**Hand-over after the visit to the switch maker**

The customer builds a rack network switch and needs its plug-in mains power supply. Two sit side by side, so that one can be swapped while the other carries the switch. The customer wants 60,000 a year, at a factory cost of about 45 dollars.

**Power.** 100 to 240 V, 50/60 Hz, through an IEC C14 inlet. The switch takes up to 40 A at 12 V, plus 1 A of 12 V standby. Output must hold for 10 ms after the mains fails.

**Bay.** Common redundant supply (CRPS) format: case 73.5 wide, 40 high and 185 mm long, within 0.5 mm, parts that yield to the bay excepted. The card edge has 2 x 25 contacts at 2.54 mm on a 1.6 mm board, its middle 8.5 mm above the underside. The bay's right wall has two catch openings, 5 mm high and 3 deep, centred 11.8 and 24.2 mm above the underside and running from 8 to 18 mm behind the face. A floor tab, 3 mm wide and 5 high, reaches 10 mm under the rear end, 17.4 mm left of centre. The case must be bonded to the bay's bare metal roof.

**Air.** In at the exposed face, out at the connector end. Intake up to 45 °C, and no more than 20 K warmer on leaving. Indoor, dry.

**Swapping.** One technician, no tools. Release by one thumb with 10 N at most, and impossible while the cord is plugged in. The unit must stand a 100 N pull by hand, latched or free. Mass 850 g at most.

**In front.** Cords are dressed across the faces. In service nothing may stand more than 10 mm off the face, except the cord and the release, which may reach 35 mm.

**Safety.** IEC 62368-1. A 12 mm test finger must reach neither live parts nor anything that turns.

# The design

**A 40 mm fan in a 40 mm bay**

The switch takes 12 × 41 = 492 W. I rate the module at 550 W, 45 A on the main rail, and allow 50 W of loss. At 100 V that draws (550 + 50) / 100 = 6 A, which suits a 10 A inlet. To carry 50 W away at a rise of 15 K takes 50 / (1,200 × 15) = 0.0028 m³/s, or 2.8 l/s. A stock 40 × 28 mm fan gives 18 CFM, 8.5 l/s, in free air, three times the need; what a packed case leaves of it must be measured. A 30 mm fan would have only 56% of the frontal area.

But 40 mm is the whole height of the bay, and 0.8 mm of sheet above and below would make 41.6. So the fan stands in openings in the floor and roof and is itself the highest fixed part. The rest of the roof lies at 39 mm, and a small ramp behind the fan leads the bay's roof up over the 1 mm step.

Beside the fan, 33.5 mm of width is left. An inlet lying flat has a flange 30.6 mm wide, which leaves 2.9 mm for a release. Upright, the flange takes 24 mm and leaves 9.5 mm, so it stands upright.

The card edge fixes the board: underside at 7.7 mm, top at 9.3. One main board runs from behind the fan to the rear and ends in the contact tongue, which saves a second board and a connector. Above it there are 28.5 mm up to the insulating film under the cover.

**Mains, heat and hold-up**

I run the internal bus at 390 V and let it fall to 330 V. A 390 µF capacitor then gives ½ × 390 µF × (390² − 330²) = 8.4 J. At 580 W drawn from the bus that lasts 14.5 ms, or 11.6 ms with a capacitor 20% low. It is 50 mm long and cannot stand in 28.5 mm, so it lies on a silicone pad. The control board, 51 × 25 mm, stands on edge at the right to save floor area.

The bridge rectifier loses 10 W and the four switching devices 11 W together. Each group gets its own finned aluminium sink, with the fins along the air stream. The rear grille has 48 holes of 4.8 × 4.4 mm, about 1,000 mm², so the air leaves at some 2.8 m/s.

The board's edge stands only 1.7 mm from the steel walls, too little for mains. A 0.4 mm polycarbonate liner covers the floor under the board and most of the walls, and a flat film covers most of the roof's underside. On the main board a 7 mm barrier is to part mains from output; the copper isn't in this model yet.

**Getting it out**

A fixed loop with room for fingers would stand 23 mm off the face, against 10 allowed. A folding bail lies round the fan guard and stands 8.4 mm off. Swung out, it leaves an opening 34.8 mm wide and 18.9 deep, enough for two fingers. Wave washers at the pivots hold it where it is put. At 90 degrees the heels of its legs stand on the face.

A 100 N pull puts 50 N on each pivot. The right one hangs on a strip of face only 3.4 mm wide, between fan bore and inlet. Taken as a beam over the 39 mm height, it sees 50 × 39 / 4 = 490 N·mm. Flat, with a modulus of 0.36 mm³, it would reach 1,350 MPa and fold. A flange turned 5 mm deep along the inlet's cut-out raises the modulus to about 4.5 mm³ and brings the stress at mid-height to 110 MPa. Just below the flange, though, the strip is flat again and 4.8 mm wide. There the same beam gives 24 × 9.75 = 234 N·mm on 0.51 mm³, or some 460 MPa, more than I can count on from this sheet. That corner is the handle's weak spot. So the fan guard, also of 0.8 mm steel, has a lug that covers it from just below the ear down to the fold of the floor, laser-welded to the face along its edge. With 4.1 mm of the strip doubled, the modulus is about 1.8 mm³ and the stress 234 / 1.8 = 130 MPa; a pull test must settle it.

For the release I compare a slider with a coil spring and a single spring leaf. The cost aim decides for the leaf: one 0.6 mm stainless strip is spring, catch and lever, held by two rivets inside the right wall. Its two teeth stand 2.8 mm out through the wall, with square fronts against a pull and ramps for entry. A pull acts outboard of the leaf and so presses it against the wall.

The leaf leaves through the face, cranks toward the inlet and carries a thumb tab. It bends mostly in a waist 10 mm wide. I estimate 8.9 N at the tab to draw the teeth flush. With 57 mm of lever that is 510 N·mm on a modulus of 0.6 mm³, or 850 MPa, which hard 301 strip stands and mild steel does not. The window in the face ends the stroke.

The tab also guards the cord. Even a plug no wider than the inlet's 16.3 mm recess stops it after 2.8 mm, when the teeth have drawn in at most 1.8 of their 2.8 mm. Teeth of 2.2 mm would take less force, but as little as 0.4 mm would stay out, and side play in the bay may use that up. These leave 1 mm.

**Shapes that suit 60,000 a year**

Tray and cover come from progressive dies in 0.8 mm galvanised steel, which needs no painting in a dry room and earths well. There is some 41,000 mm² of it, about 257 g. A 1.2 mm sheet would add 129 g and take the module from 771 to 900 g, over the limit. Bends have an inside radius of one thickness. Threads for the cover screws are tapped in drawn collars, 1.5 mm long with the sheet.

Leaf and bail are die-cut spring strip with bend radii of four thicknesses. Such strip takes no tight square fold, so the teeth slant at 60 degrees. Tab and grip are moulded over their strips, in PC-ABS and glass-filled nylon, which saves fasteners. The sinks are sawn from extrusions, and the films are cut on steel-rule dies.

Four fingers of 0.2 mm stainless strip, welded under the cover, rise about 2 mm through its roof and are pressed down by the bay. A notch in the rear of the floor passes the bay's tab; upside down, the tab meets the closed rear end of the cover.

I buy the fan, inlet, lamp, label, screws, standoffs, magnetics and semiconductors as standard types where they exist.

**Order of assembly**

The fan guard is welded to the tray and the standoffs are flared in, then the fan is screwed to the face through the guard. The handle is riveted on next, while the space of the inlet's flange is still free for the setting tool. Inlet and latch follow, then the liner. The populated boards, with their sinks, go in from above on six screws, and the earth lug gets its own. The lamp snaps in. The cover, with spring, film and label already on it, closes everything with four screws.

**Against the brief**

- Power, 40 A and 1 A over the mains range: rated 45 A and 550 W; to be tested.
- Hold-up, 10 ms: 11.6 ms calculated with a low capacitor; to be tested.
- Case: met, 73.5 × 40 × 185 mm from the face back; a lip of the cover stands 1.3 mm in front of it. Free, the earthing fingers reach 41 mm and the teeth stand 2.8 mm out.
- Card edge, catch openings and floor tab: met. The tongue is 1.6 mm thick, its middle at 8.5 mm, and 65 mm wide for 25 contacts at 2.54 mm. The teeth's slots are centred at 11.8 and 24.2 mm, and the teeth run from 8.4 to 17.4 mm, within 8 to 18. The notch, 4 mm wide, 6.2 high and 12 long, passes a tab of 3 × 5 × 10 mm.
- Roof bond: four contacts; resistance to be tested.
- Air: front to rear, 15 K at 2.8 l/s; flow and temperatures at 45 °C to be tested.
- No tools: met; a thumb frees the latch and the handle draws the module out.
- Swap beside a running module: not shown. The 12 V output needs a blocking stage that keeps a dead module off the rail, to be worked out and tried live.
- Thumb force, 10 N: estimated at 8.9 N; to be tested. The full stroke is long, about 10 mm at the tab's end, though the teeth are flush well before that. Even there the strip holds: 8.5 degrees and 1.5 of preload, all bent into the 12 mm waist, make 0.175 / 12 × 0.3 × 190,000 = 830 MPa, so the 8.9 N is guessed high.
- Cord interlock: assured only in a bay with less than 1 mm of side play, since no more tooth than that stays out behind the narrowest plug. The customer's bay has to be checked for it, and the interlock tested with real plugs.
- Pull of 100 N, latched and free: met on the estimate, with 130 MPa at the doubled corner of the face beside the inlet, in sheet with a tensile strength of at least 270. Latched, the pull bends the leaf with at most 100 × 3.9 = 390 N·mm, under the thumb's 510; to be tested.
- Mass, 850 g: 771 g on the estimate, only 79 g under; the first modules must be weighed.
- In front: met, 8.4 of 10 mm for the handle and 29.6 of 35 mm for the release.
- Test finger: gaps in the fan guard stay under 4 mm, which keeps it off the blades. The side walls have no windows: at one 11 mm across the finger's tip could press on the liner, with the control board behind it, and the liner would shut it to air anyway. The widest opening is the latch's in the face, 6.3 mm across, which takes only the tip; to be tested.
- IEC 62368-1: to be tested. Some small packages on the mains side have only 1.5 to 1.9 mm between their own pads, which stays open: a short across each must cause no fire in the test, or wider packages must replace them.
- Cost, 45 dollars: not costed; parts, tools and labour must be priced before release. The one-piece latch, single sheet thickness, overmoulding and stock fan and inlet serve it.

One more point is unsettled: the handle's heels work only 2.3 mm from the pivots. If the module hung freely from the grip, they would carry 7.6 × 97 / 2.3 = 320 N. They steady it as it leaves the bay, but the second hand belongs under the case, and a label on the cover says so. Held by the grip alone, the module puts a quarter of that couple, 7.6 × 97 / 4 = 184 N·mm, on the strip beside the inlet, well under the 490 of the pull; the ears and pivots get 160 N a side, and a test must show that they stand it, or the heels must reach further from the pivots.

design.py (build123d, millimetres) builds the pieces and their assembly, and ends with product, the parts list, where each made piece names the folder of its shop programs. Its other words: bodies: what moves as one, the first standing still; joins: how the copies of a body hold; joints: a tree, each at 0 in the pose drawn; holds_by: the pair that keeps a setting, or hand, or load; stops: copies that meet at the end of a range; cables: drawn only; order: each copy with the way it comes from, and how far; show: about six seconds of the product at work; part_of: the larger machine; limbs: a latch, tab or flap that bends as part of its piece; yearly: how many are made in a year; spec: the ratings, loads, sizes and flows of such a product; tools: tool points with their payload. Part 1 of 2:

FILE: design.py
"""Hot-plug 550 W AC supply for a network switch. The face lies at y = 0, the gold fingers at the far end."""
from math import cos, radians, sin, tan

from build123d import *

# Case: CRPS, 40 high over the fan
W, L, H = 73.5, 185, 39
T, R, RELIEF = 0.8, 0.8, 1.0  # sheet, inside radius, bend relief
BEND = T + R
SEAM_Z, SKIRT_Y = 30, 13
CASE_SCREW_Y, CASE_SCREW_Z = (64, 161), 33.3  # those of the left side
LUG_W, LUG_Z, LUG_ANGLE, COLLAR = 8, 28.3, 32, 0.7  # joggled lugs behind the skirts
CASE_HEAD, CONE_DEPTH = 5, 0.55  # undercut countersunk heads
SKIRT_HOLE, STRAP_HOLE = (129.5, 33.3, 3), (54, 3.5, 5)
FACE_TAB_X, FACE_TAB_W, COVER_LIP = (49.5, 58.5), 6, 1.3
VENT, VENT_PITCH, VENTS, GRILLE_RIM = (4.8, 4.4), (5.8, 5.4), (12, 4), 4
LIP_VENT, LIP_VENT_Z, LIP_VENTS = (4.4, 2), 4, 11
KEY_X, KEY_W, KEY_L = W / 2 - 3 * VENT_PITCH[0], 4, 12  # passes a tab in the floor of the bay
RAMP_X, RAMP_W, RAMP_L = 10, 12, 5
SPRING_T, SPRING_R, SPRING_W, SPRING_PITCH, SPRING_Y, SPRING_RISE = 0.2, 1.2, 4.5, 9, (30.5, 41.5, 47, 51), 2
SPRING_BAND = 4  # welded under the cover; behind it the fingers are free
LABEL, LABEL_Y = (44, 16, 0.1), 68

# Fan 40: holes on a square of 32
FAN, FAN_DEPTH, FAN_HOLES, FAN_BORE, FAN_HUB = 40, 28, 32, 38, 22
FAN_X, FAN_Z = 21.4, FAN / 2
BAY_X, BAY_Y = FAN_X + FAN / 2 + 0.4, T + FAN_DEPTH + 0.5
FAN_SCREW, FAN_HEAD, FOOT = 4, 6, 4
FAN_POCKETS = [(15.5, 7), (24, 5)]  # middle and length along the frame
LEAD_ANGLE = -25  # the strut that carries the fan's leads
DISC_R, ARC_W, SPOKE_W, GUARD_FLATS = 10.7, 1.5, 2, 30.8
GUARD_ARCS = [(13.6, 90), (15, 0), (17.1, 90)]  # radius and direction of each pair
# From the middle of the fan: doubles the face from below the right ear to the fold of the floor
GUARD_LUG = [(16, -17.8), (26, -17.8), (26, -13), (20.4, -13), (20.4, -6), (18.5, -6), (14.8, -13)]

# Handle
EAR_X, EAR_W, PIVOT_Y = 16.9, 11, -4.6
WASHER_GAP, BAIL_T, BAIL_W, BAIL_R, BAIL_H = 0.5, 0.8, 5.6, 3.2, 17.3
BAIL_X, BAIL_TAIL, HEEL_R, JOGGLE_Z, JOGGLE_ANGLE = 18.8, -PIVOT_Y - 0.05, 0.5, 4.4, 20
GRIP_T, GRIP_BAR, GRIP_D, GRIP_Z = 2.8, 3.6, 2 * (-PIVOT_Y - T), 9.5
PIVOT_D, PIVOT_TAIL, PIVOT_HEAD, PIVOT_SET = 2.5, 1.8, (4.2, 0.6), (2.8, 0.6)

# Inlet: IEC 60320 C14
INLET_X, INLET_Z = 54, 22.5
FLANGE, INLET_CUT, INLET_DEPTH, STIFFENER = (24, 30.6, 2.5), (20, 27.5), 17, 5
RECESS, RECESS_DEPTH, RECESS_CHAMFER = (16.3, 24.25), 17.3, 4.8
BLADE, BLADE_PITCH, EARTH_OFF, BLADE_L, TAG_Y = (4, 2), 14, 4, 12, 23
LAMP_X, LAMP_Z, LAMP_HOLE, LAMP_BEZEL = 70, 30, 4.6, 6

# Latch
LEAF_T, LEAF_R, LEAF_W, LEAF_Z = 0.6, 2.4, 17, 18
LEAF_X = W - T - LEAF_T / 2
RIVET_Y, RIVET_D, RIVET_HEAD, LATCH_PITCH = 43, 2, 3.3, 12.4
LATCH_ZS = (LEAF_Z - LATCH_PITCH / 2, LEAF_Z + LATCH_PITCH / 2)
TOOTH_Y, TOOTH_L, TOOTH_LAND, TOOTH_PROUD = 17.4, 9, 1.2, 2.8
TOOTH_ANGLE, TOOTH_SLOT = 60, 4.6  # spring strip takes no tight square fold, so the teeth slant in taller slots
LATCH_WINDOW_X, LATCH_WINDOW_Z = 66.4, (7, 24.3)
CRANK_Y, CRANK, CRANK_Z = -5.8, 6, (3.2, 17.8)
TAB_T, TAB_L, TAB_H, TAB_Y, TAB_Z = 3, 21, 17.6, -8.6, 10.5
LEAF_ROOT_Y, LATCH_SWING = 38, 8.5
WAIST_Y, WAIST_L, WAIST_W = 33.5, 12, 10
LEAF_PRELOAD = 1.5  # degrees at the root, toward the wall

# Boards and what stands on them
PCB, EDGE_Z = 1.6, 8.5  # CRPS: the middle of the card edge over the underside
BOARD_Z, BOARD_TOP = EDGE_Z - PCB / 2, EDGE_Z + PCB / 2
LIP_Z, GRILLE_Z = BOARD_Z - 1.5, BOARD_TOP + 2
BOARD_X, BOARD_Y, BOARD_EAR_X, BOARD_EAR_Y = (2.5, 71), (31, 183.5), (59, 68.5), 20
FINGER_PITCH, FINGERS, TONGUE_W, TONGUE_Y = 2.54, 25, 65, 196.5  # CRPS card edge, 2 x 25
BOARD_SCREWS, EARTH_SCREW = [(64, 25), (7.5, 35.5), (7.5, 178.5), (66, 172), (7, 112), (67.2, 65)], (48, 26)
STANDOFF_D, STANDOFF_FLARE, LUG_T, LOCK_WASHER_T = 5.4, 5, 0.8, 0.4
SINK_W, SINK_WEB, SINK_REBATE, SINK_SCREW_X = 12, 4, (1.5, 3), -8
FIN_T, FIN_GAPS = 1, (2.6, 2.2, 2.2, 3.4, 2.2, 2.2, 2.2)
FIN_TOPS = [SINK_WEB + sum(FIN_GAPS[:i]) + i * FIN_T for i in range(len(FIN_GAPS) + 1)]
DEVICE_Z = FIN_TOPS[3] + FIN_GAPS[3] / 2  # screws end in the wide gap
BRIDGE_SINK, BRIDGE_ENDS, BRIDGE_FEET = (16.5, 65), (-24, 11), (-11, 7)  # face and middle of the devices; ends and screws from there
SWITCH_SINK, SWITCH_ENDS, SWITCH_FEET, SWITCH_HOOD = (32, 100), (-23.5, 23.5), (-19.5, 19.5), 7
DEVICE_Y = {ref: SWITCH_SINK[1] + 12 * (i - 1.5) for i, ref in enumerate(["D2", "Q1", "Q3", "Q2"])}
BRIDGE_T, DEVICE_TAB = 3.5, 2.7
BULK_D, BULK_L, BULK_PAD, BULK_SEAT = 25, 50, (12, 46, 1), 0.1
HEADER_X, HEADER_Y, HEADER_PITCH, HEADER_UP = 67, 77, 2.54, 4
HEADER_NETS = "RN BOP VSENSE LINE PGND G1 CS G3 PGND VAUX DIS FB GOOD ENA - HB G2"  # one pin is drawn for creepage
HEADER_PINS = {i + 1: i * HEADER_PITCH for i, net in enumerate(HEADER_NETS.split()) if net != "-"}
CARD, CARD_FRONT, CARD_LIFT = (51, 25), 5, 0.5
LINER_T, LINER_Z, LINER_Y, LINER_LEAN = 0.4, 36.5, (30.5, 50, 54), 1.5
CHOKE_PINS = [(4, -7.5), (-4, -7.5), (-4, 7.5), (4, 7.5)]
FET_PINS = [(2.7, -2.54), (6.4, 0), (2.7, 2.54)]  # the drain lead is formed forward
LEADED = {  # reference: place, lead diameter, leads
    "L1": ((48, 42.5), 1.0, CHOKE_PINS),
    "L2": ((25, 42.5), 1.0, CHOKE_PINS),
    "D1": (BRIDGE_SINK, 1.2, [(2.4, 5.08 * (1.5 - i)) for i in range(4)]),
    "L3": ((10.5, 92.5), 1.2, [(4, -8.5), (4, 0)]),
    "D2": ((SWITCH_SINK[0], DEVICE_Y["D2"]), 0.8, FET_PINS[::2]),
    **{q: ((SWITCH_SINK[0], DEVICE_Y[q]), 0.8, FET_PINS) for q in ("Q1", "Q2", "Q3")},
    "C8": ((51.5, 87), 1.4, [(5, 28), (-5, 28)]),
    "T1": ((19, 142.5), 1.7, [(8.5, -14), (-8.5, -14), *[(x, 14) for x in (-12.5, -9, -3.5, 0, 3.5, 9, 12.5)]]),
    "T2": ((44, 137.5), 0.7, [(6, -7.5), (1.3, -7.5), (-3.2, -7.5), (-6, -7.5), (-3, 7.5), (3, 7.5)]),
    "J3": ((HEADER_X, HEADER_Y), 0.7, [(0, y) for y in HEADER_PINS.values()]),
}
LEAD_WAY = (57.5, 35)  # x and z of the fan and lamp leads, on the shoulder of the bulk capacitor
LEAD_PLAY, LEAD_L = 0.3, PCB + 1.2
LINE_PAD, NEUTRAL_PAD, FAN_PLUG, LAMP_PLUG = (67.5, 55.5), (67.5, 34), (61, 152), (63, 158.5)

CUT = Mode.SUBTRACT
ON_END = (Align.CENTER, Align.CENTER, Align.MIN)


def bent(plane, line, t=T, r=R):
    """Section of a sheet whose middle follows a line of straights."""
    start, *_, end = points = [Vector(point) for point in line]
    with BuildSketch(plane) as section:
        with BuildLine():
            for before, corner, after in zip(points, points[1:], points[2:]):
                into, out = (corner - before).normalized(), (after - corner).normalized()
                setback = (r + t / 2) * tan(radians(into.get_angle(out)) / 2)
                Line(start, corner - into * setback)
                start = corner + out * setback
                TangentArc(corner - into * setback, start, tangent=into)
            Line(start, end)
        trace(line_width=t)
    return section.sketch


def block(xs, ys, zs, mode=Mode.ADD):
    with Locations((min(xs), min(ys), min(zs))):
        Box(*(abs(b - a) for a, b in (xs, ys, zs)), align=Align.MIN, mode=mode)


def span(middle, width):
    return middle - width / 2, middle + width / 2


def turned(*profile):
    with BuildSketch(Plane.XZ) as half:
        Polygon(*profile, align=None)
    revolve(half.sketch, Axis.Z)


def countersink(places, head):
    """Cone and land for an undercut flat head; z of each place points out of the sheet."""
    with Locations(*places):
        CounterSinkHole(head / 2 - CONE_DEPTH, head / 2, T, counter_sink_angle=90)


def polar(radius, angle):
    return radius * cos(radians(angle)), radius * sin(radians(angle))


def on_wall(side, y, z):
    """A place on the outside of the left (-1) or right (1) wall, z pointing out."""
    return Location((W / 2 + side * W / 2, y, z), (0, side * 90, 0))


CASE_SCREWS = [on_wall(side, y, CASE_SCREW_Z) for side in (-1, 1) for y in CASE_SCREW_Y]
LATCH_RIVETS = [on_wall(1, RIVET_Y, z) for z in LATCH_ZS]
STANDOFF_SEATS = [Location((x, y, 0), (180, 0, 0)) for x, y in BOARD_SCREWS + [EARTH_SCREW]]
FAN_CORNERS = [(i * FAN_HOLES / 2, j * FAN_HOLES / 2) for i in (-1, 1) for j in (-1, 1)]
LIP_VENT_XS = [W / 2 + VENT_PITCH[0] * (i - LIP_VENTS // 2) for i in range(LIP_VENTS)]
SPRING_XS = [SPRING_PITCH * (i - 1.5) for i in range(4)]


def make_tray():
    cheek = FAN_HOLES / 2 - FOOT
    with BuildPart() as tray:
        extrude(bent(Plane.XZ, [(T / 2, H - T), (T / 2, T / 2), (W - T / 2, T / 2), (W - T / 2, H - T)]), -L)
        block((0, T), (BAY_Y, L), (SEAM_Z, H), CUT)
        block((W - T, W), (SKIRT_Y, L), (SEAM_Z, H), CUT)
        # The fan stands in the floor; beside it the left wall turns the corner as a cheek of the face
        block((0, BAY_X), (0, BAY_Y), (0, H), CUT)
        block((0, BEND), (0, BAY_Y + RELIEF), (0, BEND + RELIEF), CUT)
        extrude(bent(Plane.XY, [(T / 2, BAY_Y), (T / 2, T / 2), (FAN_X - cheek, T / 2)]), H)
        # The rest of the face folds up from the floor
        block((BAY_X, W), (0, BEND), (0, BEND), CUT)
        block((W - BEND - 0.4, W), (0, BEND + 0.4), (0, BEND + 0.4), CUT)
        extrude(bent(Plane.YZ.offset(BAY_X), [(3, T / 2), (T / 2, T / 2), (T / 2, 3)]), W - BEND - 0.4 - BAY_X)
        block((BAY_X - RELIEF, W - T - 0.1), (0, T), (BEND + 0.4, H - T))
        block((FAN_X + cheek, BAY_X - RELIEF), (0, T), (0, H))
        for x in FACE_TAB_X:
            block(span(x, FACE_TAB_W), (0, T), (H - T, H))
        block((W - T, W), (0, T + 0.4), span(LAMP_Z, LAMP_BEZEL + 0.6), CUT)
        block((LAMP_X, W), (0, T), span(LAMP_Z, LAMP_BEZEL))
        with BuildSketch(Plane.XZ):
            with Locations((FAN_X, FAN_Z)):
                Circle(FAN_BORE / 2)
                with Locations(*FAN_CORNERS):
                    Circle(FAN_SCREW / 2 + 0.1)
            with Locations((INLET_X, INLET_Z)):
                RectangleRounded(*INLET_CUT, 1)
            with Locations((LAMP_X, LAMP_Z)):
                Circle(LAMP_HOLE / 2)
            with Locations(STRAP_HOLE[:2]):
                Circle(STRAP_HOLE[2] / 2)
        extrude(amount=-BEND, mode=CUT)
        block((LATCH_WINDOW_X, W - T), (0, T), LATCH_WINDOW_Z, CUT)
        # A flange beside the inlet stiffens the strip that carries the right ear
        edge = INLET_X - INLET_CUT[0] / 2 - 0.2
        block((edge - BEND, INLET_X), (0, T), span(INLET_Z, INLET_CUT[1]), CUT)
        line = [(edge - BEND - 1, T / 2), (edge - T / 2, T / 2), (edge - T / 2, STIFFENER)]
        extrude(bent(Plane.XY.offset(INLET_Z), line), INLET_CUT[1] / 2 - RELIEF, both=True)
        # Ears for the handle
        for side in (-1, 1):
            root, ear = FAN_X + side * (FAN_BORE / 2 + 0.2), FAN_X + side * (EAR_X - T / 2)
            extrude(bent(Plane.XY.offset(FAN_Z - EAR_W / 2), [(root, T / 2), (ear, T / 2), (ear, PIVOT_Y - BAIL_W / 2)]), EAR_W, dir=(0, 0, 1))
        fillet(tray.edges().filter_by(Axis.X).group_by(Axis.Y)[0], BAIL_W / 2)
        with Locations(Location((FAN_X, PIVOT_Y, FAN_Z), (0, 90, 0))):
            Cylinder(PIVOT_TAIL / 2 + 0.05, FAN, mode=CUT)
        # Lugs, joggled in by one thickness, with tapped collars
        for side in (-1, 1):
            wall = W / 2 + side * (W - T) / 2
            lug = [(wall, LUG_Z - 2), (wall, LUG_Z), (wall - side * T, LUG_Z + T / tan(radians(LUG_ANGLE))), (wall - side * T, H - BEND - 0.1)]
            for y in CASE_SCREW_Y:
                block(span(wall, T), span(y, LUG_W + 2 * RELIEF), (LUG_Z - 0.8, H), CUT)
                extrude(bent(Plane.XZ.offset(-y), lug), LUG_W / 2, both=True)
        with Locations(*[place * Pos(0, 0, -2 * T - COLLAR) for place in CASE_SCREWS]):
            Cylinder(1.5 + T / 2, COLLAR, align=ON_END)
            Cylinder(1.5, COLLAR + T, align=ON_END, mode=CUT)
        # Rear: a vented lip under the tongue, seats for the grille in both walls, and the key
        block((0, W), (L - BEND, L), (0, BEND + 0.4), CUT)
        for xs in (0, BEND + 0.4), (W - BEND - 0.4, W):
            block(xs, (L - BEND - 0.4, L), (0, BEND + 0.4), CUT)
        extrude(bent(Plane.YZ.offset(W / 2), [(L - 3, T / 2), (L - T / 2, T / 2), (L - T / 2, LIP_Z)]), W / 2 - BEND - 0.4, both=True)
        with BuildSketch(Plane.XZ.offset(-L)):
            with Locations(*[(x, LIP_VENT_Z) for x in LIP_VENT_XS if abs(x - KEY_X) > VENT_PITCH[0] / 2]):
                RectangleRounded(LIP_VENT[0], LIP_VENT[1], 0.6)
        extrude(amount=T, mode=CUT)
        block((0, W), (L - T, L), (GRILLE_Z, H), CUT)
        block(span(KEY_X, KEY_W), (L - KEY_L, L), (0, LIP_Z), CUT)
        # Right wall: slots for the latch teeth, rivet seats
        for z in LATCH_ZS:
            block((W - T, W), (TOOTH_Y - TOOTH_L - 0.4, TOOTH_Y + 0.6), span(z, TOOTH_SLOT), CUT)
        countersink(LATCH_RIVETS, RIVET_HEAD)
        countersink(STANDOFF_SEATS, STANDOFF_FLARE)
    return tray.part


def make_cover():
    with BuildPart() as cover:
        top = H - T / 2
        extrude(bent(Plane.XZ, [(T / 2, SEAM_Z + 0.1), (T / 2, top), (W - T / 2, top), (W - T / 2, SEAM_Z + 0.1)]), -L)
        block((0, W), (0, SKIRT_Y + 0.2), (0, H), CUT)
        block((BAY_X, W), (0, SKIRT_Y + 0.2 - RELIEF), (H - T, H))
        block((BAY_X, W - BEND - 0.4), (0, SKIRT_Y + 1), (H - T, H))
        block((0, BAY_X), (0, BAY_Y + 0.2), (0, H), CUT)
        # A lip over the inlet, whose slots take the tabs of the face
        block(span(INLET_X, INLET_CUT[0]), (-COVER_LIP, 0), (H - T, H))
        for x in FACE_TAB_X:
            block(span(x, FACE_TAB_W + 0.6), (-0.15, T + 0.15), (H - T, H), CUT)
        for x in SPRING_XS:
            block(span(W / 2 + x, SPRING_W + 0.8), (SPRING_Y[1] - 0.5, SPRING_Y[3] + 1), (H - T, H), CUT)
        # A ramp leads the roof of the bay over the fan
        foot = BAY_Y + 0.2 + RAMP_L
        block(span(RAMP_X, RAMP_W + 2 * RELIEF), (0, foot + RELIEF), (H - T, H), CUT)
        extrude(bent(Plane.YZ.offset(RAMP_X), [(foot + 2, top), (foot, top), (foot - RAMP_L, FAN - T / 2)]), RAMP_W / 2, both=True)
        # Rear grille: its sides bear on the ends of the walls, and its foot is turned in as a rim
        block((0, W), (L - BEND, L), (H - BEND - 0.4, H), CUT)
        for xs in (0, BEND + 0.4), (W - BEND - 0.4, W):
            block(xs, (L - BEND - 0.4, L), (H - BEND - 0.4, H), CUT)
        extrude(bent(Plane.YZ.offset(W / 2), [(L - 3, top), (L - T / 2, top), (L - T / 2, H - 3)]), W / 2 - BEND - 0.4, both=True)
        block((T + 0.4, W - T - 0.4), (L - T, L), (SEAM_Z - 1, H - BEND - 0.4))
        block((0, W), (L - T, L), (GRILLE_Z + BEND + 0.4, SEAM_Z - 0.2))
        rim = [(L - T / 2, SEAM_Z), (L - T / 2, GRILLE_Z + T / 2), (L - GRILLE_RIM, GRILLE_Z + T / 2)]
        extrude(bent(Plane.YZ.offset(W / 2), rim), W / 2 - 3, both=True)
        with BuildSketch(Plane.XZ.offset(-L)):
            with Locations((W / 2, (GRILLE_Z + H) / 2)), GridLocations(*VENT_PITCH, *VENTS):
                RectangleRounded(*VENT, 0.6)
        extrude(amount=T, mode=CUT)
        with Locations(on_wall(1, *SKIRT_HOLE[:2])):
            Hole(SKIRT_HOLE[2] / 2, T)
        countersink(CASE_SCREWS, CASE_HEAD)
    return cover.part


def make_earthing_spring():
    """Free, as it is out of the bay, whose roof presses the fingers down."""
    start, root, crest, tip = SPRING_Y
    with BuildPart() as spring:
        block((SPRING_XS[0] - SPRING_W / 2, SPRING_XS[-1] + SPRING_W / 2), (start, start + SPRING_BAND), span(0, SPRING_T))
        for x in SPRING_XS:
            finger = [(start, 0), (root, 0), (crest, T + SPRING_RISE + SPRING_T), (tip, SPRING_T)]
            extrude(bent(Plane.YZ.offset(x), finger, SPRING_T, SPRING_R), SPRING_W / 2, both=True)
    return spring.part


def make_guard():
    with BuildPart() as guard:
        with BuildSketch():
            for radius, direction in GUARD_ARCS:
                with BuildLine():
                    for middle in direction, direction + 180:
                        CenterArc((0, 0), radius, middle - 45, 90)
                trace(line_width=ARC_W)
            Rectangle(GUARD_FLATS, FAN, mode=Mode.INTERSECT)
            Circle(DISC_R)
            with PolarLocations(0, 4, 45):
                Rectangle(FAN_HOLES * 0.7, SPOKE_W, align=(Align.MIN, Align.CENTER))
            with PolarLocations(11.9, 4, 22):
                Rectangle(5.6, 1.1, rotation=40)
            with Locations(*FAN_CORNERS):
                RegularPolygon(FOOT, 8, major_radius=False, rotation=22.5)
            Polygon(*GUARD_LUG, align=None)
        extrude(amount=T)
        countersink([Pos(x, y, T) for x, y in FAN_CORNERS], FAN_HEAD)
    return guard.part


def make_bail():
    """About its pivots. Swung out to 90 degrees, it stands on the face with the heels of its tails."""
    eye = EAR_X + WASHER_GAP + BAIL_T / 2
    leg = [(eye, -BAIL_TAIL), (eye, JOGGLE_Z), (BAIL_X, JOGGLE_Z + (BAIL_X - eye) / tan(radians(JOGGLE_ANGLE))), (BAIL_X, BAIL_H)]
    with BuildPart() as bail:
        extrude(bent(Plane.XZ, leg + [(-x, z) for x, z in reversed(leg)], BAIL_T, BAIL_R), BAIL_W / 2, both=True)
        heels, toes = bail.edges().filter_by(Axis.X).group_by(Axis.Z)[0].group_by(Axis.Y)
        fillet(toes, BAIL_W / 2)
        fillet(heels, HEEL_R)
        Cylinder(PIVOT_D / 2 + 0.08, 2 * FAN, rotation=(0, 90, 0), mode=CUT)
    return bail.part

def make_grip():
    with BuildPart() as grip:
        with BuildSketch(Plane.XZ):
            outer, inner = BAIL_R + (BAIL_T + GRIP_T) / 2, BAIL_R + (BAIL_T - GRIP_T) / 2
            top = BAIL_H + GRIP_T / 2
            RectangleRounded(2 * BAIL_X + GRIP_T, 2 * top, outer)
            RectangleRounded(2 * BAIL_X - GRIP_T, 2 * (top - GRIP_BAR), inner, mode=CUT)
            split(bisect_by=Plane.XZ.offset(-GRIP_Z), keep=Keep.BOTTOM)
        extrude(amount=GRIP_D / 2, both=True, taper=0.6)
        fillet([edge for face in grip.faces().filter_by(Axis.Y) for edge in face.edges()], 0.7)
        add(make_bail(), mode=CUT)
    return grip.part


def make_pivot_rivet(as_set=True):
    """The shoulder bears on the ear at z = 0."""
    shoulder, tail, (head_d, head_h), (set_d, set_h) = WASHER_GAP + BAIL_T, PIVOT_TAIL / 2, PIVOT_HEAD, PIVOT_SET
    end = [(tail, -T), (set_d / 2, -T), (set_d / 2, -T - set_h)] if as_set else [(tail, -T - set_h * (set_d / PIVOT_TAIL) ** 2)]
    with BuildPart() as rivet:
        turned((0, shoulder + head_h), (head_d / 2, shoulder + head_h), (head_d / 2, shoulder), (PIVOT_D / 2, shoulder),
               (PIVOT_D / 2, 0), (tail, 0), *end, (0, end[-1][1]))
        fillet(rivet.edges().filter_by(GeomType.CIRCLE).group_by(Axis.Z)[-1], 0.25)
    return rivet.part

def make_latch_leaf():
    """x = 0 is the middle of the strip where it lies on the wall."""
    (low, high), end, tip = span(LEAF_Z, LEAF_W), RIVET_Y + 4.5, TAB_Y - TAB_L + 1.2
    bend_y, neck = CRANK_Y + LEAF_R + LEAF_T / 2, LATCH_WINDOW_Z[1] - 0.6
    web, setback = (LATCH_PITCH - TOOTH_SLOT) / 2 + 0.1, (LEAF_R + LEAF_T / 2) * tan(radians(TOOTH_ANGLE / 2))
    reach = (T + TOOTH_PROUD + LEAF_T / 2 * (1 - cos(radians(TOOTH_ANGLE)))) / sin(radians(TOOTH_ANGLE))
    up, out = polar(reach, TOOTH_ANGLE)
    with BuildPart() as leaf:
        extrude(bent(Plane.XY, [(0, end), (0, CRANK_Y), (-CRANK, CRANK_Y), (-CRANK, tip)], LEAF_T, LEAF_R), high, dir=(0, 0, 1))
        with BuildSketch(Plane.YZ):
            Polygon((end, low), (end, high), (TOOTH_Y, high), (TOOTH_Y, neck), (0.5, neck), (bend_y + 0.2, CRANK_Z[1]), (tip, CRANK_Z[1]),
                    (tip, CRANK_Z[0]), (-0.8, CRANK_Z[0]), (-0.8, low), align=None)
            with Locations(*[(RIVET_Y, z) for z in LATCH_ZS]):
                Circle(RIVET_D / 2 + 0.05, mode=CUT)
            with Locations((WAIST_Y, low), (WAIST_Y, high)):
                RectangleRounded(WAIST_L, LEAF_W - WAIST_W, 2, mode=CUT)
            with Locations((TAB_Y - TAB_L / 2, TAB_Z)), GridLocations(8, 0, 2, 1):
                Circle(1, mode=CUT)  # keys for the thumb tab
        extrude(amount=2 * CRANK, both=True, mode=Mode.INTERSECT)
        # The teeth are folded out of both edges: square to the front, a ramp to the rear
        for side in (-1, 1):
            fold = LEAF_Z + side * (web + setback)
            block((-1, 1), (TOOTH_Y - TOOTH_L - RELIEF, TOOTH_Y + RELIEF), (LEAF_Z + side * (web - 0.3), LEAF_Z + side * LEAF_W), CUT)
            extrude(bent(Plane.XZ.offset(-TOOTH_Y), [(0, LEAF_Z), (0, fold), (out, fold + side * up)], LEAF_T, LEAF_R), TOOTH_L, dir=(0, -1, 0))
            with BuildSketch(Plane((0, TOOTH_Y, fold), (out, 0, side * up), (-side * up, 0, out))):
                Polygon((T / sin(radians(TOOTH_ANGLE)), 0), (reach, TOOTH_LAND - TOOTH_L), (reach + 1, TOOTH_LAND - TOOTH_L), (reach + 1, 0), align=None)
            extrude(amount=LEAF_T, both=True, mode=CUT)
    return leaf.part


def make_thumb_tab():
    """In the leaf's coordinates."""
    middle = Plane.YZ.offset(-CRANK)
    with BuildPart() as tab:
        with BuildSketch(middle):
            with Locations((TAB_Y - TAB_L / 2, TAB_Z)):
                RectangleRounded(TAB_L, TAB_H, 1.5)
        extrude(amount=TAB_T / 2, both=True, taper=1)
        fillet([edge for face in tab.faces().filter_by(Axis.X) for edge in face.edges()], 0.7)
        with BuildSketch(middle.offset(TAB_T / 2)):
            with Locations((TAB_Y - TAB_L / 2 - 0.5, TAB_Z - 0.8)), GridLocations(4.5, 0, 3, 1):
                SlotArc(Edge.make_three_point_arc((1.2, -5.5), (-1.2, 0), (1.2, 5.5)), 1.2)
        extrude(amount=0.3, taper=20)
        add(make_latch_leaf(), mode=CUT)
    return tab.part


def make_sink(ends, feet, devices, hood=0):
    """The devices lie on x = 0, on thermal grease. The foot stands back from their pads, and the upper fins may reach over them."""
    with BuildPart() as sink:
        with BuildSketch(Plane.XZ.offset(-ends[0])) as section:
            Rectangle(SINK_W, FIN_TOPS[-1], align=(Align.MAX, Align.MIN))
            Rectangle(*SINK_REBATE, align=(Align.MAX, Align.MIN), mode=CUT)
            for z, gap in zip(FIN_TOPS, FIN_GAPS):
                with Locations((-SINK_WEB, z)):
                    Rectangle(SINK_W, gap, align=(Align.MAX, Align.MIN), mode=CUT)
            if hood:
                with Locations(*[(0, z) for z in FIN_TOPS[-3:]]):
                    Rectangle(hood, FIN_T, align=(Align.MIN, Align.MAX))
            fillet(section.vertices(), 0.4)
        extrude(amount=ends[1] - ends[0], dir=(0, 1, 0))
        with Locations(*[(SINK_SCREW_X, y) for y in feet], *[Location((0, y, DEVICE_Z), (0, -90, 0)) for y in devices]):
            Cylinder(1.5, SINK_WEB + 1, align=ON_END, mode=CUT)
    return sink.part


SWITCH_SEATS = [y - SWITCH_SINK[1] for y in DEVICE_Y.values()]
SINK_SCREWS = [(x + SINK_SCREW_X, y + dy) for (x, y), feet in ((BRIDGE_SINK, BRIDGE_FEET), (SWITCH_SINK, SWITCH_FEET)) for dy in feet]


def make_bridge_sink():
    return make_sink(BRIDGE_ENDS, BRIDGE_FEET, [0])


def make_switch_sink():
    return make_sink(SWITCH_ENDS, SWITCH_FEET, SWITCH_SEATS, SWITCH_HOOD)


def make_liner():
    """Taped to the floor only. Its bare walls lean in, so that the skirts of the cover pass outside them."""
    inset = T + LINER_T / 2
    top = inset + (LINER_Z - inset) * tan(radians(LINER_LEAN))
    with BuildPart() as liner:
        line = [(top, LINER_Z), (inset, inset), (W - inset, inset), (W - top, LINER_Z)]
        extrude(bent(Plane.XZ.offset(-LINER_Y[0]), line, LINER_T, R - LINER_T), L - BEND - LINER_Y[0], dir=(0, 1, 0))
        block((BOARD_X[1], W), (0, LINER_Y[1]), (0, H), CUT)
        for y in CASE_SCREW_Y:
            block((0, W), span(y, LUG_W + 2 * RELIEF), (LUG_Z - 1, H), CUT)
        block(span(KEY_X, KEY_W + 2 * RELIEF), (L - KEY_L - RELIEF, L), (0, H), CUT)
        with Locations(*BOARD_SCREWS[1:]):
            Cylinder(STANDOFF_D / 2 + 0.1, 2 * BEND, mode=CUT)
    return liner.part


def make_capacitor_pad():
    with BuildPart() as pad:
        with BuildSketch():
            RectangleRounded(*BULK_PAD[:2], 1)
        extrude(amount=BULK_PAD[2])
    return pad.part


def make_top_liner():
    with BuildPart() as liner:
        with BuildSketch():
            RectangleRounded(W - 6, BOARD_Y[1] - LINER_Y[2] - 1, 2, align=(Align.CENTER, Align.MIN))
        extrude(amount=LINER_T)
    return liner.part


def make_main_board():
    (x0, x1), (y0, y1), (e0, e1), (a, b) = BOARD_X, BOARD_Y, BOARD_EAR_X, span(W / 2, TONGUE_W)
    with BuildPart() as board:
        with BuildSketch() as outline:
            Polygon((x0, y0), (e0, y0), (e0, BOARD_EAR_Y), (e1, BOARD_EAR_Y), (e1, y0), (x1, y0), (x1, y1),
                    (b, y1), (b, TONGUE_Y), (a, TONGUE_Y), (a, y1), (x0, y1), align=None)
            fillet(outline.vertices(), 0.8)
            with Locations(*BOARD_SCREWS, *SINK_SCREWS):
                Circle(1.6, mode=CUT)
            with Locations(LINE_PAD, NEUTRAL_PAD):
                Circle(0.7, mode=CUT)
            for place, d, leads in LEADED.values():
                with Locations(place), Locations(*leads):
                    Circle((d + LEAD_PLAY) / 2, mode=CUT)
        extrude(amount=PCB)
    return board.part


def make_control_board():
    """The header's first pin is the origin; x runs toward the face."""
    with BuildPart() as card:
        with BuildSketch():
            with Locations((CARD_FRONT, CARD_LIFT - HEADER_UP)):
                RectangleRounded(*CARD, 1, align=(Align.MAX, Align.MIN))
            with Locations(*[(-y, 0) for y in HEADER_PINS.values()]):
                Circle((LEADED["J3"][1] + LEAD_PLAY) / 2, mode=CUT)
        extrude(amount=PCB)
    return card.part


# Bought parts

def make_label():
    """Its print is not drawn."""
    with BuildPart() as label:
        with BuildSketch():
            RectangleRounded(*LABEL[:2], 1.5)
        extrude(amount=LABEL[2])
    return label.part


def make_fan():
    """Its axis is z; the struts and leads lie toward the face at z = 0, and the air moves toward -z."""
    with BuildPart() as fan:
        with BuildSketch():
            RectangleRounded(FAN, FAN, 2)
            Circle(FAN_BORE / 2, mode=CUT)
            with Locations(*FAN_CORNERS):
                Circle(1.75, mode=CUT)
        extrude(amount=-FAN_DEPTH)
        for z, length in FAN_POCKETS:
            with Locations((0, 0, -z)), GridLocations(24, FAN, 2, 2):
                Box(5, 5, length, mode=CUT)
        with BuildSketch(Plane.XY.offset(-2)):
            Circle(FAN_HUB / 2)
            with PolarLocations(FAN_BORE / 4, 3, LEAD_ANGLE):
                Rectangle(FAN_BORE / 2 + 0.4, 2)
        extrude(amount=-2)
        with Locations((0, 0, -20)):
            Cylinder(4, 17, align=ON_END)
        with PolarLocations(FAN / 2, 1, LEAD_ANGLE):
            Box(8, 5, 4, mode=CUT)
    return fan.part


def make_impeller():
    with BuildPart() as impeller:
        with Locations((0, 0, -15)), PolarLocations(FAN_BORE / 2 - 5, 5):
            Box(10, 0.9, 18, rotation=(40, 0, 0))
        Cylinder(FAN_BORE / 2 - 0.6, 2 * FAN_DEPTH, mode=Mode.INTERSECT)
        turned((0, -20), (4.05, -20), (4.05, -5), (FAN_HUB / 2, -5), (FAN_HUB / 2, -24), (FAN_HUB / 2 - 2, -26), (0, -26))
    return impeller.part


BLADES = [(EARTH_OFF / 2, BLADE_PITCH / 2), (EARTH_OFF / 2, -BLADE_PITCH / 2), (-EARTH_OFF / 2, 0)]  # neutral, line, earth


def make_inlet():
    """The panel's face is z = 0; two sprung barbs catch behind it."""
    with BuildPart() as inlet:
        with BuildSketch():
            RectangleRounded(*FLANGE[:2], 0.8)
        extrude(amount=FLANGE[2])
        chamfer(inlet.edges().group_by(Axis.Z)[-1], 0.3)
        with BuildSketch():
            RectangleRounded(INLET_CUT[0] - 0.2, INLET_CUT[1] - 0.2, 1)
        extrude(amount=-INLET_DEPTH)
        with BuildSketch(Plane.YZ):
            Polygon((INLET_CUT[1] / 2 - 0.2, -T), (INLET_CUT[1] / 2 + 0.4, -T), (INLET_CUT[1] / 2 - 0.2, -6), align=None)
            mirror(about=Plane.YZ)
        extrude(amount=3, both=True)
        with BuildSketch(Plane.XY.offset(FLANGE[2])) as recess:
            Rectangle(*RECESS)
            chamfer(recess.vertices().group_by(Axis.X)[0], RECESS_CHAMFER)
            fillet(recess.vertices().group_by(Axis.X)[-1], 2)
        extrude(amount=-RECESS_DEPTH, mode=CUT)
        with Locations(*BLADES):
            Box(*BLADE, 2 * INLET_DEPTH, mode=CUT)
    return inlet.part


def make_blade(length):
    with BuildPart() as blade:
        block(span(0, BLADE[0]), span(0, BLADE[1]), (-INLET_DEPTH, FLANGE[2] - RECESS_DEPTH + length))
        chamfer(blade.edges().group_by(Axis.Z)[-1], 0.5)
        block(span(0, BLADE[0]), span(0, 0.8), (-TAG_Y, -INLET_DEPTH))
    return blade.part


def make_lamp_holder():
    bore = LAMP_HOLE / 2 - 0.05
    with BuildPart() as holder:
        turned((1.5, 0.6), (2, 1), (LAMP_BEZEL / 2 - 0.4, 1), (LAMP_BEZEL / 2, 0.5), (LAMP_BEZEL / 2, 0), (bore, 0), (bore, -T),
               (bore + 0.35, -T), (bore, -3), (bore, -5), (1.9, -5), (1.6, -4), (1.9, -4), (1.9, -3), (1.5, -3))
        block(span(0, LAMP_BEZEL), span(0, 1), (-5, -T), CUT)
    return holder.part


def make_lamp():
    with BuildPart() as lamp:
        Cylinder(1.5, 5.16, align=ON_END)
        fillet(lamp.edges().group_by(Axis.Z)[-1], 1.4)
        Cylinder(1.9, 1, align=ON_END)
        block(span(0, 3), span(0, 0.5), (-4, 0))
    return lamp.part


def cross_recess(top, width, depth):
    with BuildSketch(Plane.XY.offset(top)) as cross:
        with PolarLocations(0, 2, 45, 180):
            Rectangle(width, 0.7)
    with BuildPart() as recess:
        extrude(cross.sketch, -depth)
        with Locations((0, 0, top - depth)):
            Cone(0.5, width / 2, depth, align=ON_END, mode=Mode.INTERSECT)
    add(recess.part, mode=CUT)


def make_flat_screw(d, head, length):
    with BuildPart() as screw:
        turned((0, 0), (head / 2, 0), (head / 2 - CONE_DEPTH, -CONE_DEPTH), (d / 2, -CONE_DEPTH), (d / 2, 0.4 - length), (d / 2 - 0.4, -length), (0, -length))
        cross_recess(0, 0.6 * head, 1.5)
    return screw.part


def make_pan_screw(length):
    with BuildPart() as screw:
        turned((0, 2.4), (1.6, 2.4), (2.8, 1.1), (2.8, 0), (1.5, 0), (1.5, 0.35 - length), (1.15, -length), (0, -length))
        cross_recess(2.4, 3, 1.5)
    return screw.part


def make_latch_rivet():
    grip, shank = T + LEAF_T, RIVET_D / 2
    with BuildPart() as rivet:
        turned((0.6, 0), (RIVET_HEAD / 2, 0), (RIVET_HEAD / 2 - CONE_DEPTH, -CONE_DEPTH), (shank, -CONE_DEPTH), (shank, -grip),
               (RIVET_HEAD / 2, -grip), (RIVET_HEAD / 2, -grip - 0.5), (0.6, -grip - 0.5))
    return rivet.part


def make_standoff():
    """Its shoulder stands on the floor, and its shank is flared flush with the underside."""
    shank = STANDOFF_FLARE / 2 - CONE_DEPTH
    with BuildPart() as standoff:
        turned((1.5, 0), (STANDOFF_FLARE / 2, 0), (shank, CONE_DEPTH), (shank, T), (STANDOFF_D / 2, T), (STANDOFF_D / 2, BOARD_Z), (1.5, BOARD_Z))
    return standoff.part


def make_ring(outside, bore, height):
    with BuildPart() as ring:
        Cylinder(outside / 2, height, align=ON_END)
        Hole(bore / 2)
    return ring.part


def make_earth_lug():
    with BuildPart() as lug:
        add(make_ring(5.6, 3.2, LUG_T))
        block((-4, -2), span(0, 3), (0, LUG_T))
        block((-5.6, -3.6), span(0, 3), (0, 6))
    return lug.part


def leads(ref, up=1.0):
    with Locations(*[(x, y, -LEAD_L) for x, y in LEADED[ref][2]]):
        Cylinder(LEADED[ref][1] / 2, LEAD_L + up, align=ON_END)


def make_choke(ref, outside, width, base):  # the envelope of the wound ring
    with BuildPart() as choke:
        with Locations(Location((0, 0, 1 + outside / 2), (0, 90, 0))):
            Cylinder(outside / 2, width)
            Cylinder(outside / 6, width, mode=CUT)
        fillet(choke.edges().filter_by(GeomType.CIRCLE), outside / 8)
        Box(width, base, 1.6, align=ON_END)
        leads(ref)
    return choke.part


def make_transformer(ref, width, length, height):  # the envelope of core and winding
    with BuildPart() as transformer:
        block(span(0, width), span(0, 0.6 * length), (2, height))
        block(span(0, 0.84 * width), span(0, length), (2 + 0.15 * height, 0.85 * height), CUT)
        Cylinder(0.4 * width, 0.9 * height, align=ON_END)
        Box(width, length, 3, align=ON_END)
        leads(ref)
    return transformer.part


def make_bulk_capacitor():
    (_, lead, ends), axis = LEADED["C8"], BULK_PAD[2] - BULK_SEAT + BULK_D / 2
    with BuildPart() as capacitor:
        with Locations((0, 0, axis)):
            Cylinder(BULK_D / 2, BULK_L, rotation=(90, 0, 0))
        fillet(capacitor.edges().filter_by(GeomType.CIRCLE), 1)
        leads("C8", axis)
        for x, y in ends:
            block(span(x, lead + 0.2), (BULK_L / 2, y + lead), span(axis, lead))
    return capacitor.part


def make_device(ref, width, thick, tab):
    """An insulated power package whose back is x = 0."""
    with BuildPart() as device:
        block((0, tab), span(0, width), (3, DEVICE_Z + 3.4))
        block((0, thick), span(0, width), (3, DEVICE_Z - 3.4))
        leads(ref, 3.5)
        for x, y in LEADED[ref][2]:
            block((2, x + 0.7), span(y, 1.3), (2.4, 3.5))
        with Locations(Location((0, 0, DEVICE_Z), (0, 90, 0))):
            Cylinder(1.6, 2 * thick, mode=CUT)
    return device.part


def make_header():
    with BuildPart() as header:
        block(span(0, HEADER_PITCH), (-HEADER_PITCH / 2, max(HEADER_PINS.values()) + HEADER_PITCH / 2), (0, HEADER_PITCH))
        leads("J3")
        with Locations(*LEADED["J3"][2]):
            block(span(0, 0.64), span(0, 0.64), (0, HEADER_UP))
            block((-0.32, HEADER_PITCH / 2 + PCB + 1), span(0, 0.64), span(HEADER_UP, 0.64))
    return header.part


def on_face(x, z, y=0):
    return Location((x, y, z), (90, 0, 0))


def on_board(ref):
    return Location((*LEADED[ref][0], BOARD_TOP))


def on_ear(side, out=0):
    return Location((FAN_X + side * (EAR_X + out), PIVOT_Y, FAN_Z), (0, side * 90, 0))


PIVOT = (FAN_X, PIVOT_Y, FAN_Z)
EARTH_LUG_Z = BOARD_Z + LOCK_WASHER_T

if __name__ == "__main__":
    m3x6, m3x8, standoff = make_pan_screw(6), make_pan_screw(8), make_standoff()
    case_screw, fan_screw = make_flat_screw(3, CASE_HEAD, 3), make_flat_screw(FAN_SCREW, FAN_HEAD, 10)
    pivot_rivet, wave_washer, latch_rivet = make_pivot_rivet(), make_ring(6, 2.7, WASHER_GAP), make_latch_rivet()
    blade, choke, mosfet = make_blade(BLADE_L), make_choke("L1", 22, 12, 19), make_device("Q1", 10, 4.6, DEVICE_TAB)
    inlet = on_face(INLET_X, INLET_Z)
    assembly = Compound(children=[
        Location() * make_tray(),  # Tray-1
        Location() * make_cover(),  # Cover-1
        Location((W / 2, 0, H - T - SPRING_T / 2)) * make_earthing_spring(),  # Earthing spring-1
        *[place * case_screw for place in CASE_SCREWS],  # Cover screw
        on_face(FAN_X, FAN_Z, T) * make_fan(),  # Fan-1
        on_face(FAN_X, FAN_Z, T) * make_impeller(),  # Impeller-1
        on_face(FAN_X, FAN_Z) * make_guard(),  # Fan guard-1
        *[on_face(FAN_X + x, FAN_Z + z, -T) * fan_screw for x, z in FAN_CORNERS],  # Fan screw
        Location(PIVOT) * make_bail(),  # Handle bail-1
        Location(PIVOT) * make_grip(),  # Handle grip-1
        *[on_ear(side) * wave_washer for side in (-1, 1)],  # Wave washer
        *[on_ear(side) * pivot_rivet for side in (-1, 1)],  # Pivot rivet
        Location((LEAF_X, 0, 0)) * make_latch_leaf(),  # Latch leaf-1
        Location((LEAF_X, 0, 0)) * make_thumb_tab(),  # Thumb tab-1
        *[place * latch_rivet for place in LATCH_RIVETS],  # Latch rivet
        inlet * make_inlet(),  # Inlet-1
        *[inlet * Pos(place) * blade for place in BLADES[:2]],  # Inlet pin
        inlet * Pos(BLADES[2]) * make_blade(BLADE_L + 3),  # Inlet earth pin-1
        on_face(LAMP_X, LAMP_Z) * make_lamp_holder(),  # Lamp holder-1
        on_face(LAMP_X, LAMP_Z, 4) * make_lamp(),  # Status LED-1
        *[Location(place) * standoff for place in BOARD_SCREWS + [EARTH_SCREW]],  # Standoff
        Location((*EARTH_SCREW, BOARD_Z)) * make_ring(6, 3.2, LOCK_WASHER_T),  # Toothed washer-1
        Location((*EARTH_SCREW, EARTH_LUG_Z)) * make_earth_lug(),  # Earth lug-1
        Location((*EARTH_SCREW, EARTH_LUG_Z + LUG_T)) * m3x6,  # Earth screw-1
        Location() * make_liner(),  # Liner-1
        Location((W / 2, LINER_Y[2], H - T - LINER_T)) * make_top_liner(),  # Top liner-1
        Location((W / 2, LABEL_Y, H)) * make_label(),  # Support label-1
        Location((0, 0, BOARD_Z)) * make_main_board(),  # Main board-1
        *[Location((x, y, BOARD_TOP)) * m3x6 for x, y in BOARD_SCREWS],  # Board screw
        Plane((HEADER_X + HEADER_PITCH / 2 + PCB, HEADER_Y, BOARD_TOP + HEADER_UP), (0, -1, 0), (-1, 0, 0)).location * make_control_board(),  # Control board-1
        on_board("J3") * make_header(),  # Pin header-1
        Location((*BRIDGE_SINK, BOARD_TOP)) * make_bridge_sink(),  # Bridge heat sink-1

        Location((*SWITCH_SINK, BOARD_TOP)) * make_switch_sink(),  # Switch heat sink-1
        *[Location((x, y, BOARD_Z), (180, 0, 0)) * m3x6 for x, y in SINK_SCREWS],  # Sink screw
        on_board("D1") * make_device("D1", 22, BRIDGE_T, BRIDGE_T),  # Bridge rectifier-1
        on_board("D2") * make_device("D2", 10, 4.6, DEVICE_TAB),  # Boost diode-1
        *[on_board(ref) * mosfet for ref in ("Q1", "Q2", "Q3")],  # Power MOSFET
        *[on_board(ref) * Location((BRIDGE_T if ref == "D1" else DEVICE_TAB, 0, DEVICE_Z), (0, 90, 0)) * m3x8 for ref in ("D1", *DEVICE_Y)],  # Device screw
        *[on_board(ref) * choke for ref in ("L1", "L2")],  # Filter choke
        on_board("L3") * make_choke("L3", 27, 15, 21),  # Boost choke-1
        on_board("C8") * make_capacitor_pad(),  # Capacitor pad-1
        on_board("C8") * make_bulk_capacitor(),  # Bulk capacitor-1
        on_board("T1") * make_transformer("T1", 32, 33, 28),  # Main transformer-1
        on_board("T2") * make_transformer("T2", 17, 19, 17),  # Standby transformer-1
    ])


def copies(name, count):
    return [f"{name}-{i + 1}" for i in range(count)]


def made(folder, material, finish, **more):
    return {"folder": folder, "material": material, "finish": finish, **more}


def bought(name, material, finish, grams, **more):
    return {"bought": name, "material": material, "finish": finish, "grams": grams, **more}


def thread(d, pitch, length, start=CONE_DEPTH):
    return [{"male": True, "d": d, "pitch": pitch, "from": [0, 0, -start], "to": [0, 0, -length]}]


def locked_screw(length):
    return bought(f"pan head screw M3x{length} to ISO 7045, nylon locking patch", "steel", "zinc steel", 0.7, threads=thread(3, 0.5, length, 0))


def wire(d, colour, *points):
    return {"d": d, "finish": f"{colour} plastic", "through": [["case", list(place), list(way)] for place, way in points]}


def tag(i):
    return (INLET_X + BLADES[i][0], TAG_Y, INLET_Z + BLADES[i][1]), BACK

def lead_way(i):
    return [((LEAD_WAY[0] + i, y, LEAD_WAY[1]), BACK) for y in span(LEADED["C8"][0][1], BULK_L + 20)]


def fan_lead(i, colour):
    aside = 0.9 * (i - 1.5)
    (x0, z0), (x1, z1) = polar(FAN_HUB / 2 - 1, LEAD_ANGLE), polar(FAN / 2 + 1, LEAD_ANGLE)
    way, gap = (x1 - x0, 0, z1 - z0), BAY_X + 0.8
    return wire(0.9, colour, ((FAN_X + x0, 2.3, FAN_Z + z0 + aside), way), ((FAN_X + x1, 2.3, FAN_Z + z1 + aside), way),
                ((gap, 7, FAN_Z + z1 + aside), BACK), ((gap, 29, 34 + aside), BACK), *lead_way(i),
                ((FAN_PLUG[0] + 2 * i, FAN_PLUG[1], BOARD_TOP + 6), DOWN))


UP, DOWN, FRONT, BACK, LEFT, RIGHT = (0, 0, 1), (0, 0, -1), (0, -1, 0), (0, 1, 0), (-1, 0, 0), (1, 0, 0)
GALVANISED, FAN_UNIT, INLET_UNIT = "galvanised steel DX51D", "fan 40 x 28 12 V 6 W 18 CFM 275 Pa, four wires", "IEC C14 inlet 250 V 10 A, snap-in"
STANDOFFS = copies("Standoff", len(STANDOFF_SEATS))
DEVICES = ["Boost diode-1", *copies("Power MOSFET", 3)]
CHOKES = [*copies("Filter choke", 2), "Boost choke-1"]
HEAVY = [*CHOKES, "Bulk capacitor-1", "Main transformer-1", "Standby transformer-1"]


def put(names, way, travel):
    return {"put": [names] if isinstance(names, str) else names, "from": way, "travel": travel}


product = {
    "name": "hot-plug 550 W AC power supply for a network switch",
    "yearly": 60000,
    "part_of": "network switch",
    "pieces": {
        "Tray": made("tray", GALVANISED, "zinc steel"),
        "Cover": made("cover", GALVANISED, "zinc steel"),
        "Earthing spring": made("earthing_spring", "stainless spring steel 301", "stainless steel", flexible=True),
        "Fan guard": made("fan_guard", "steel DC01", "nickel"),
        "Handle bail": made("handle_bail", "stainless spring steel 301", "stainless steel"),
        "Handle grip": made("handle_grip", "PA6-GF30 V0", "#2b2b2d plastic"),
        "Pivot rivet": made("pivot_rivet", "cold-heading steel C10C", "zinc steel", set=True),
        "Latch leaf": made("latch_leaf", "stainless spring steel 301", "stainless steel", flexible=True),
        "Thumb tab": made("thumb_tab", "PC-ABS V0", "#2b4a92 plastic"),
        "Bridge heat sink": made("bridge_sink", "aluminium 6063-T6", "aluminium"),
        "Switch heat sink": made("switch_sink", "aluminium 6063-T6", "aluminium"),
        "Liner": made("liner", "PC V0", "grey plastic", flexible=True),
        "Top liner": made("top_liner", "PC V0", "grey plastic", flexible=True),
        "Capacitor pad": made("capacitor_pad", "silicone", "grey rubber"),
        "Main board": made("main_board", "FR4", "green plastic"),
        "Control board": made("control_board", "FR4", "green plastic"),
        "Fan": bought(FAN_UNIT, "PBT-GF30 V0", "black plastic", 30),
        "Impeller": bought(FAN_UNIT, "PBT-GF30 V0", "black plastic", 15),
        "Inlet": bought(INLET_UNIT, "PA6-GF30 V0", "#2b2b2d plastic", 7),
        "Inlet pin": bought(INLET_UNIT, "brass C260", "nickel", 1.2),
        "Inlet earth pin": bought(INLET_UNIT, "brass C260", "nickel", 1.4),
        "Lamp holder": bought("snap-in panel holder for a 3 mm LED", "PA6 V0", "black plastic", 0.1),
        "Status LED": {"bought": "LED 3", "finish": "#8a7a70 plastic"},
        "Cover screw": bought("undercut countersunk screw M3x3, cross recess, nylon locking patch", "steel", "zinc steel", 0.2, threads=thread(3, 0.5, 3)),
        "Fan screw": bought("thread-forming countersunk fan screw 4x10, cross recess", "steel", "nickel", 0.9, threads=thread(FAN_SCREW, -1.4, 10)),
        "Latch rivet": bought("countersunk tubular rivet 2x3", "stainless steel 304", "stainless steel", 0.06, set=True),
        "Wave washer": {"bought": "DIN137 M2.5"},  # strip of 0.3, bowed to about 1; drawn as the room it fills when squeezed
        "Standoff": bought("flare-in standoff M3 for thin sheet, serrated shoulder", "steel", "zinc steel", 0.9, set=True,
                           threads=[{"male": False, "d": 3, "pitch": 0.5, "from": [0, 0, BOARD_Z], "to": [0, 0, 0]}]),
        "Board screw": locked_screw(6),
        "Sink screw": locked_screw(6),
        "Earth screw": locked_screw(6),
        "Device screw": locked_screw(8),
        "Toothed washer": bought("toothed lock washer DIN 6797 M3", "steel", "zinc steel", 0.06),
        "Support label": bought("self-adhesive label 44 x 16, printed: use both hands, one under the case", "polyester", "white plastic", 0.1),
        "Earth lug": bought("ring terminal M3 for 1 mm2 earth wire", "copper", "tin", 0.5),
        "Pin header": bought("right-angle pin header 1 x 17, 2.54 mm", "brass in PBT", "black plastic", 1.2),
        "Bridge rectifier": bought("bridge rectifier GBU 800 V 15 A, 10 W loss", "epoxy", "black plastic", 4),
        "Boost diode": bought("SiC diode 650 V 8 A, insulated TO-220, 2.5 W loss", "epoxy", "black plastic", 2),
        "Power MOSFET": bought("MOSFET 600 V 60 mOhm, insulated TO-220, 5.5 W loss in the boost stage and 1.5 in the half bridge", "epoxy", "black plastic", 2),
        "Filter choke": bought("common-mode choke 2 x 3 mH 8 A", "ferrite and copper", "copper", 22),
        "Boost choke": bought("powder-core toroid choke 650 uH 8 A", "iron powder and copper", "copper", 55),
        "Bulk capacitor": bought("electrolytic capacitor 390 uF 450 V, 25 x 50", "aluminium", "#1c1c24 plastic", 42),
        "Main transformer": bought("resonant transformer PQ32, 18 : 1 + 1, 130 uH with 22 uH leakage, 600 VA, 5 W loss", "ferrite and copper", "#d8b93a plastic", 85),
        "Standby transformer": bought("flyback transformer RM6, 12 V and 20 V bias, 24 VA, 0.8 W loss", "ferrite and copper", "#d8b93a plastic", 11),
    },
    "bodies": {"case": ["Tray-1"], "handle": ["Handle bail-1", "Handle grip-1"], "rotor": ["Impeller-1"]},
    "joins": [
        ["Handle grip-1", "Handle bail-1", "overmould"], ["Thumb tab-1", "Latch leaf-1", "overmould"],
        ["Earthing spring-1", "Cover-1", "weld"], ["Top liner-1", "Cover-1", "glue"], ["Liner-1", "Tray-1", "glue"],
        ["Fan guard-1", "Tray-1", "weld"], ["Support label-1", "Cover-1", "glue"],
        ["Inlet-1", "Tray-1", "snap"], ["Lamp holder-1", "Tray-1", "snap"], ["Status LED-1", "Lamp holder-1", "snap"],
        *[[rivet, "Tray-1", "stake"] for rivet in copies("Pivot rivet", 2)],
        *[[rivet, "Latch leaf-1", "stake"] for rivet in copies("Latch rivet", 2)],
        *[[standoff, "Tray-1", "stake"] for standoff in STANDOFFS],
        *[[part, "Main board-1", "solder"] for part in ["Bridge rectifier-1", "Pin header-1", *DEVICES, *HEAVY]],
        # Heavy parts are bedded in silicone, whose beads are not drawn
        *[[part, "Main board-1", "glue"] for part in [*CHOKES, "Main transformer-1", "Capacitor pad-1"]],
        ["Bulk capacitor-1", "Capacitor pad-1", "glue"],
        ["Pin header-1", "Control board-1", "solder"],
    ],
    "joints": [
        {"name": "handle", "type": "hinge", "on": "case", "moves": "handle", "at": PIVOT, "axis": RIGHT, "range": [0, 90],
         "holds_by": ["Wave washer-1", "Handle bail-1"]},
        {"name": "fan", "type": "hinge", "on": "case", "moves": "rotor", "at": [FAN_X, T, FAN_Z], "axis": BACK},
    ],
    # The leaf bends most in its waist; 8.9 N on the tab draw the teeth flush. Taken as a hinge at its root
    "limbs": [{"name": "latch", "of": "Latch leaf-1", "box": [[-10, -35, 0], [5, LEAF_ROOT_Y, H]], "at": [LEAF_X, LEAF_ROOT_Y, LEAF_Z],
               "axis": DOWN, "range": [0, LATCH_SWING], "with": ["Thumb tab-1"]}],
    "stops": [
        {"joint": "handle", "at": 0, "between": ["Handle grip-1", "Fan guard-1"]},
        {"joint": "handle", "at": 90, "between": ["Handle bail-1", "Tray-1"]},
        {"joint": "latch", "at": LATCH_SWING, "between": ["latch", "Tray-1"]},
    ],
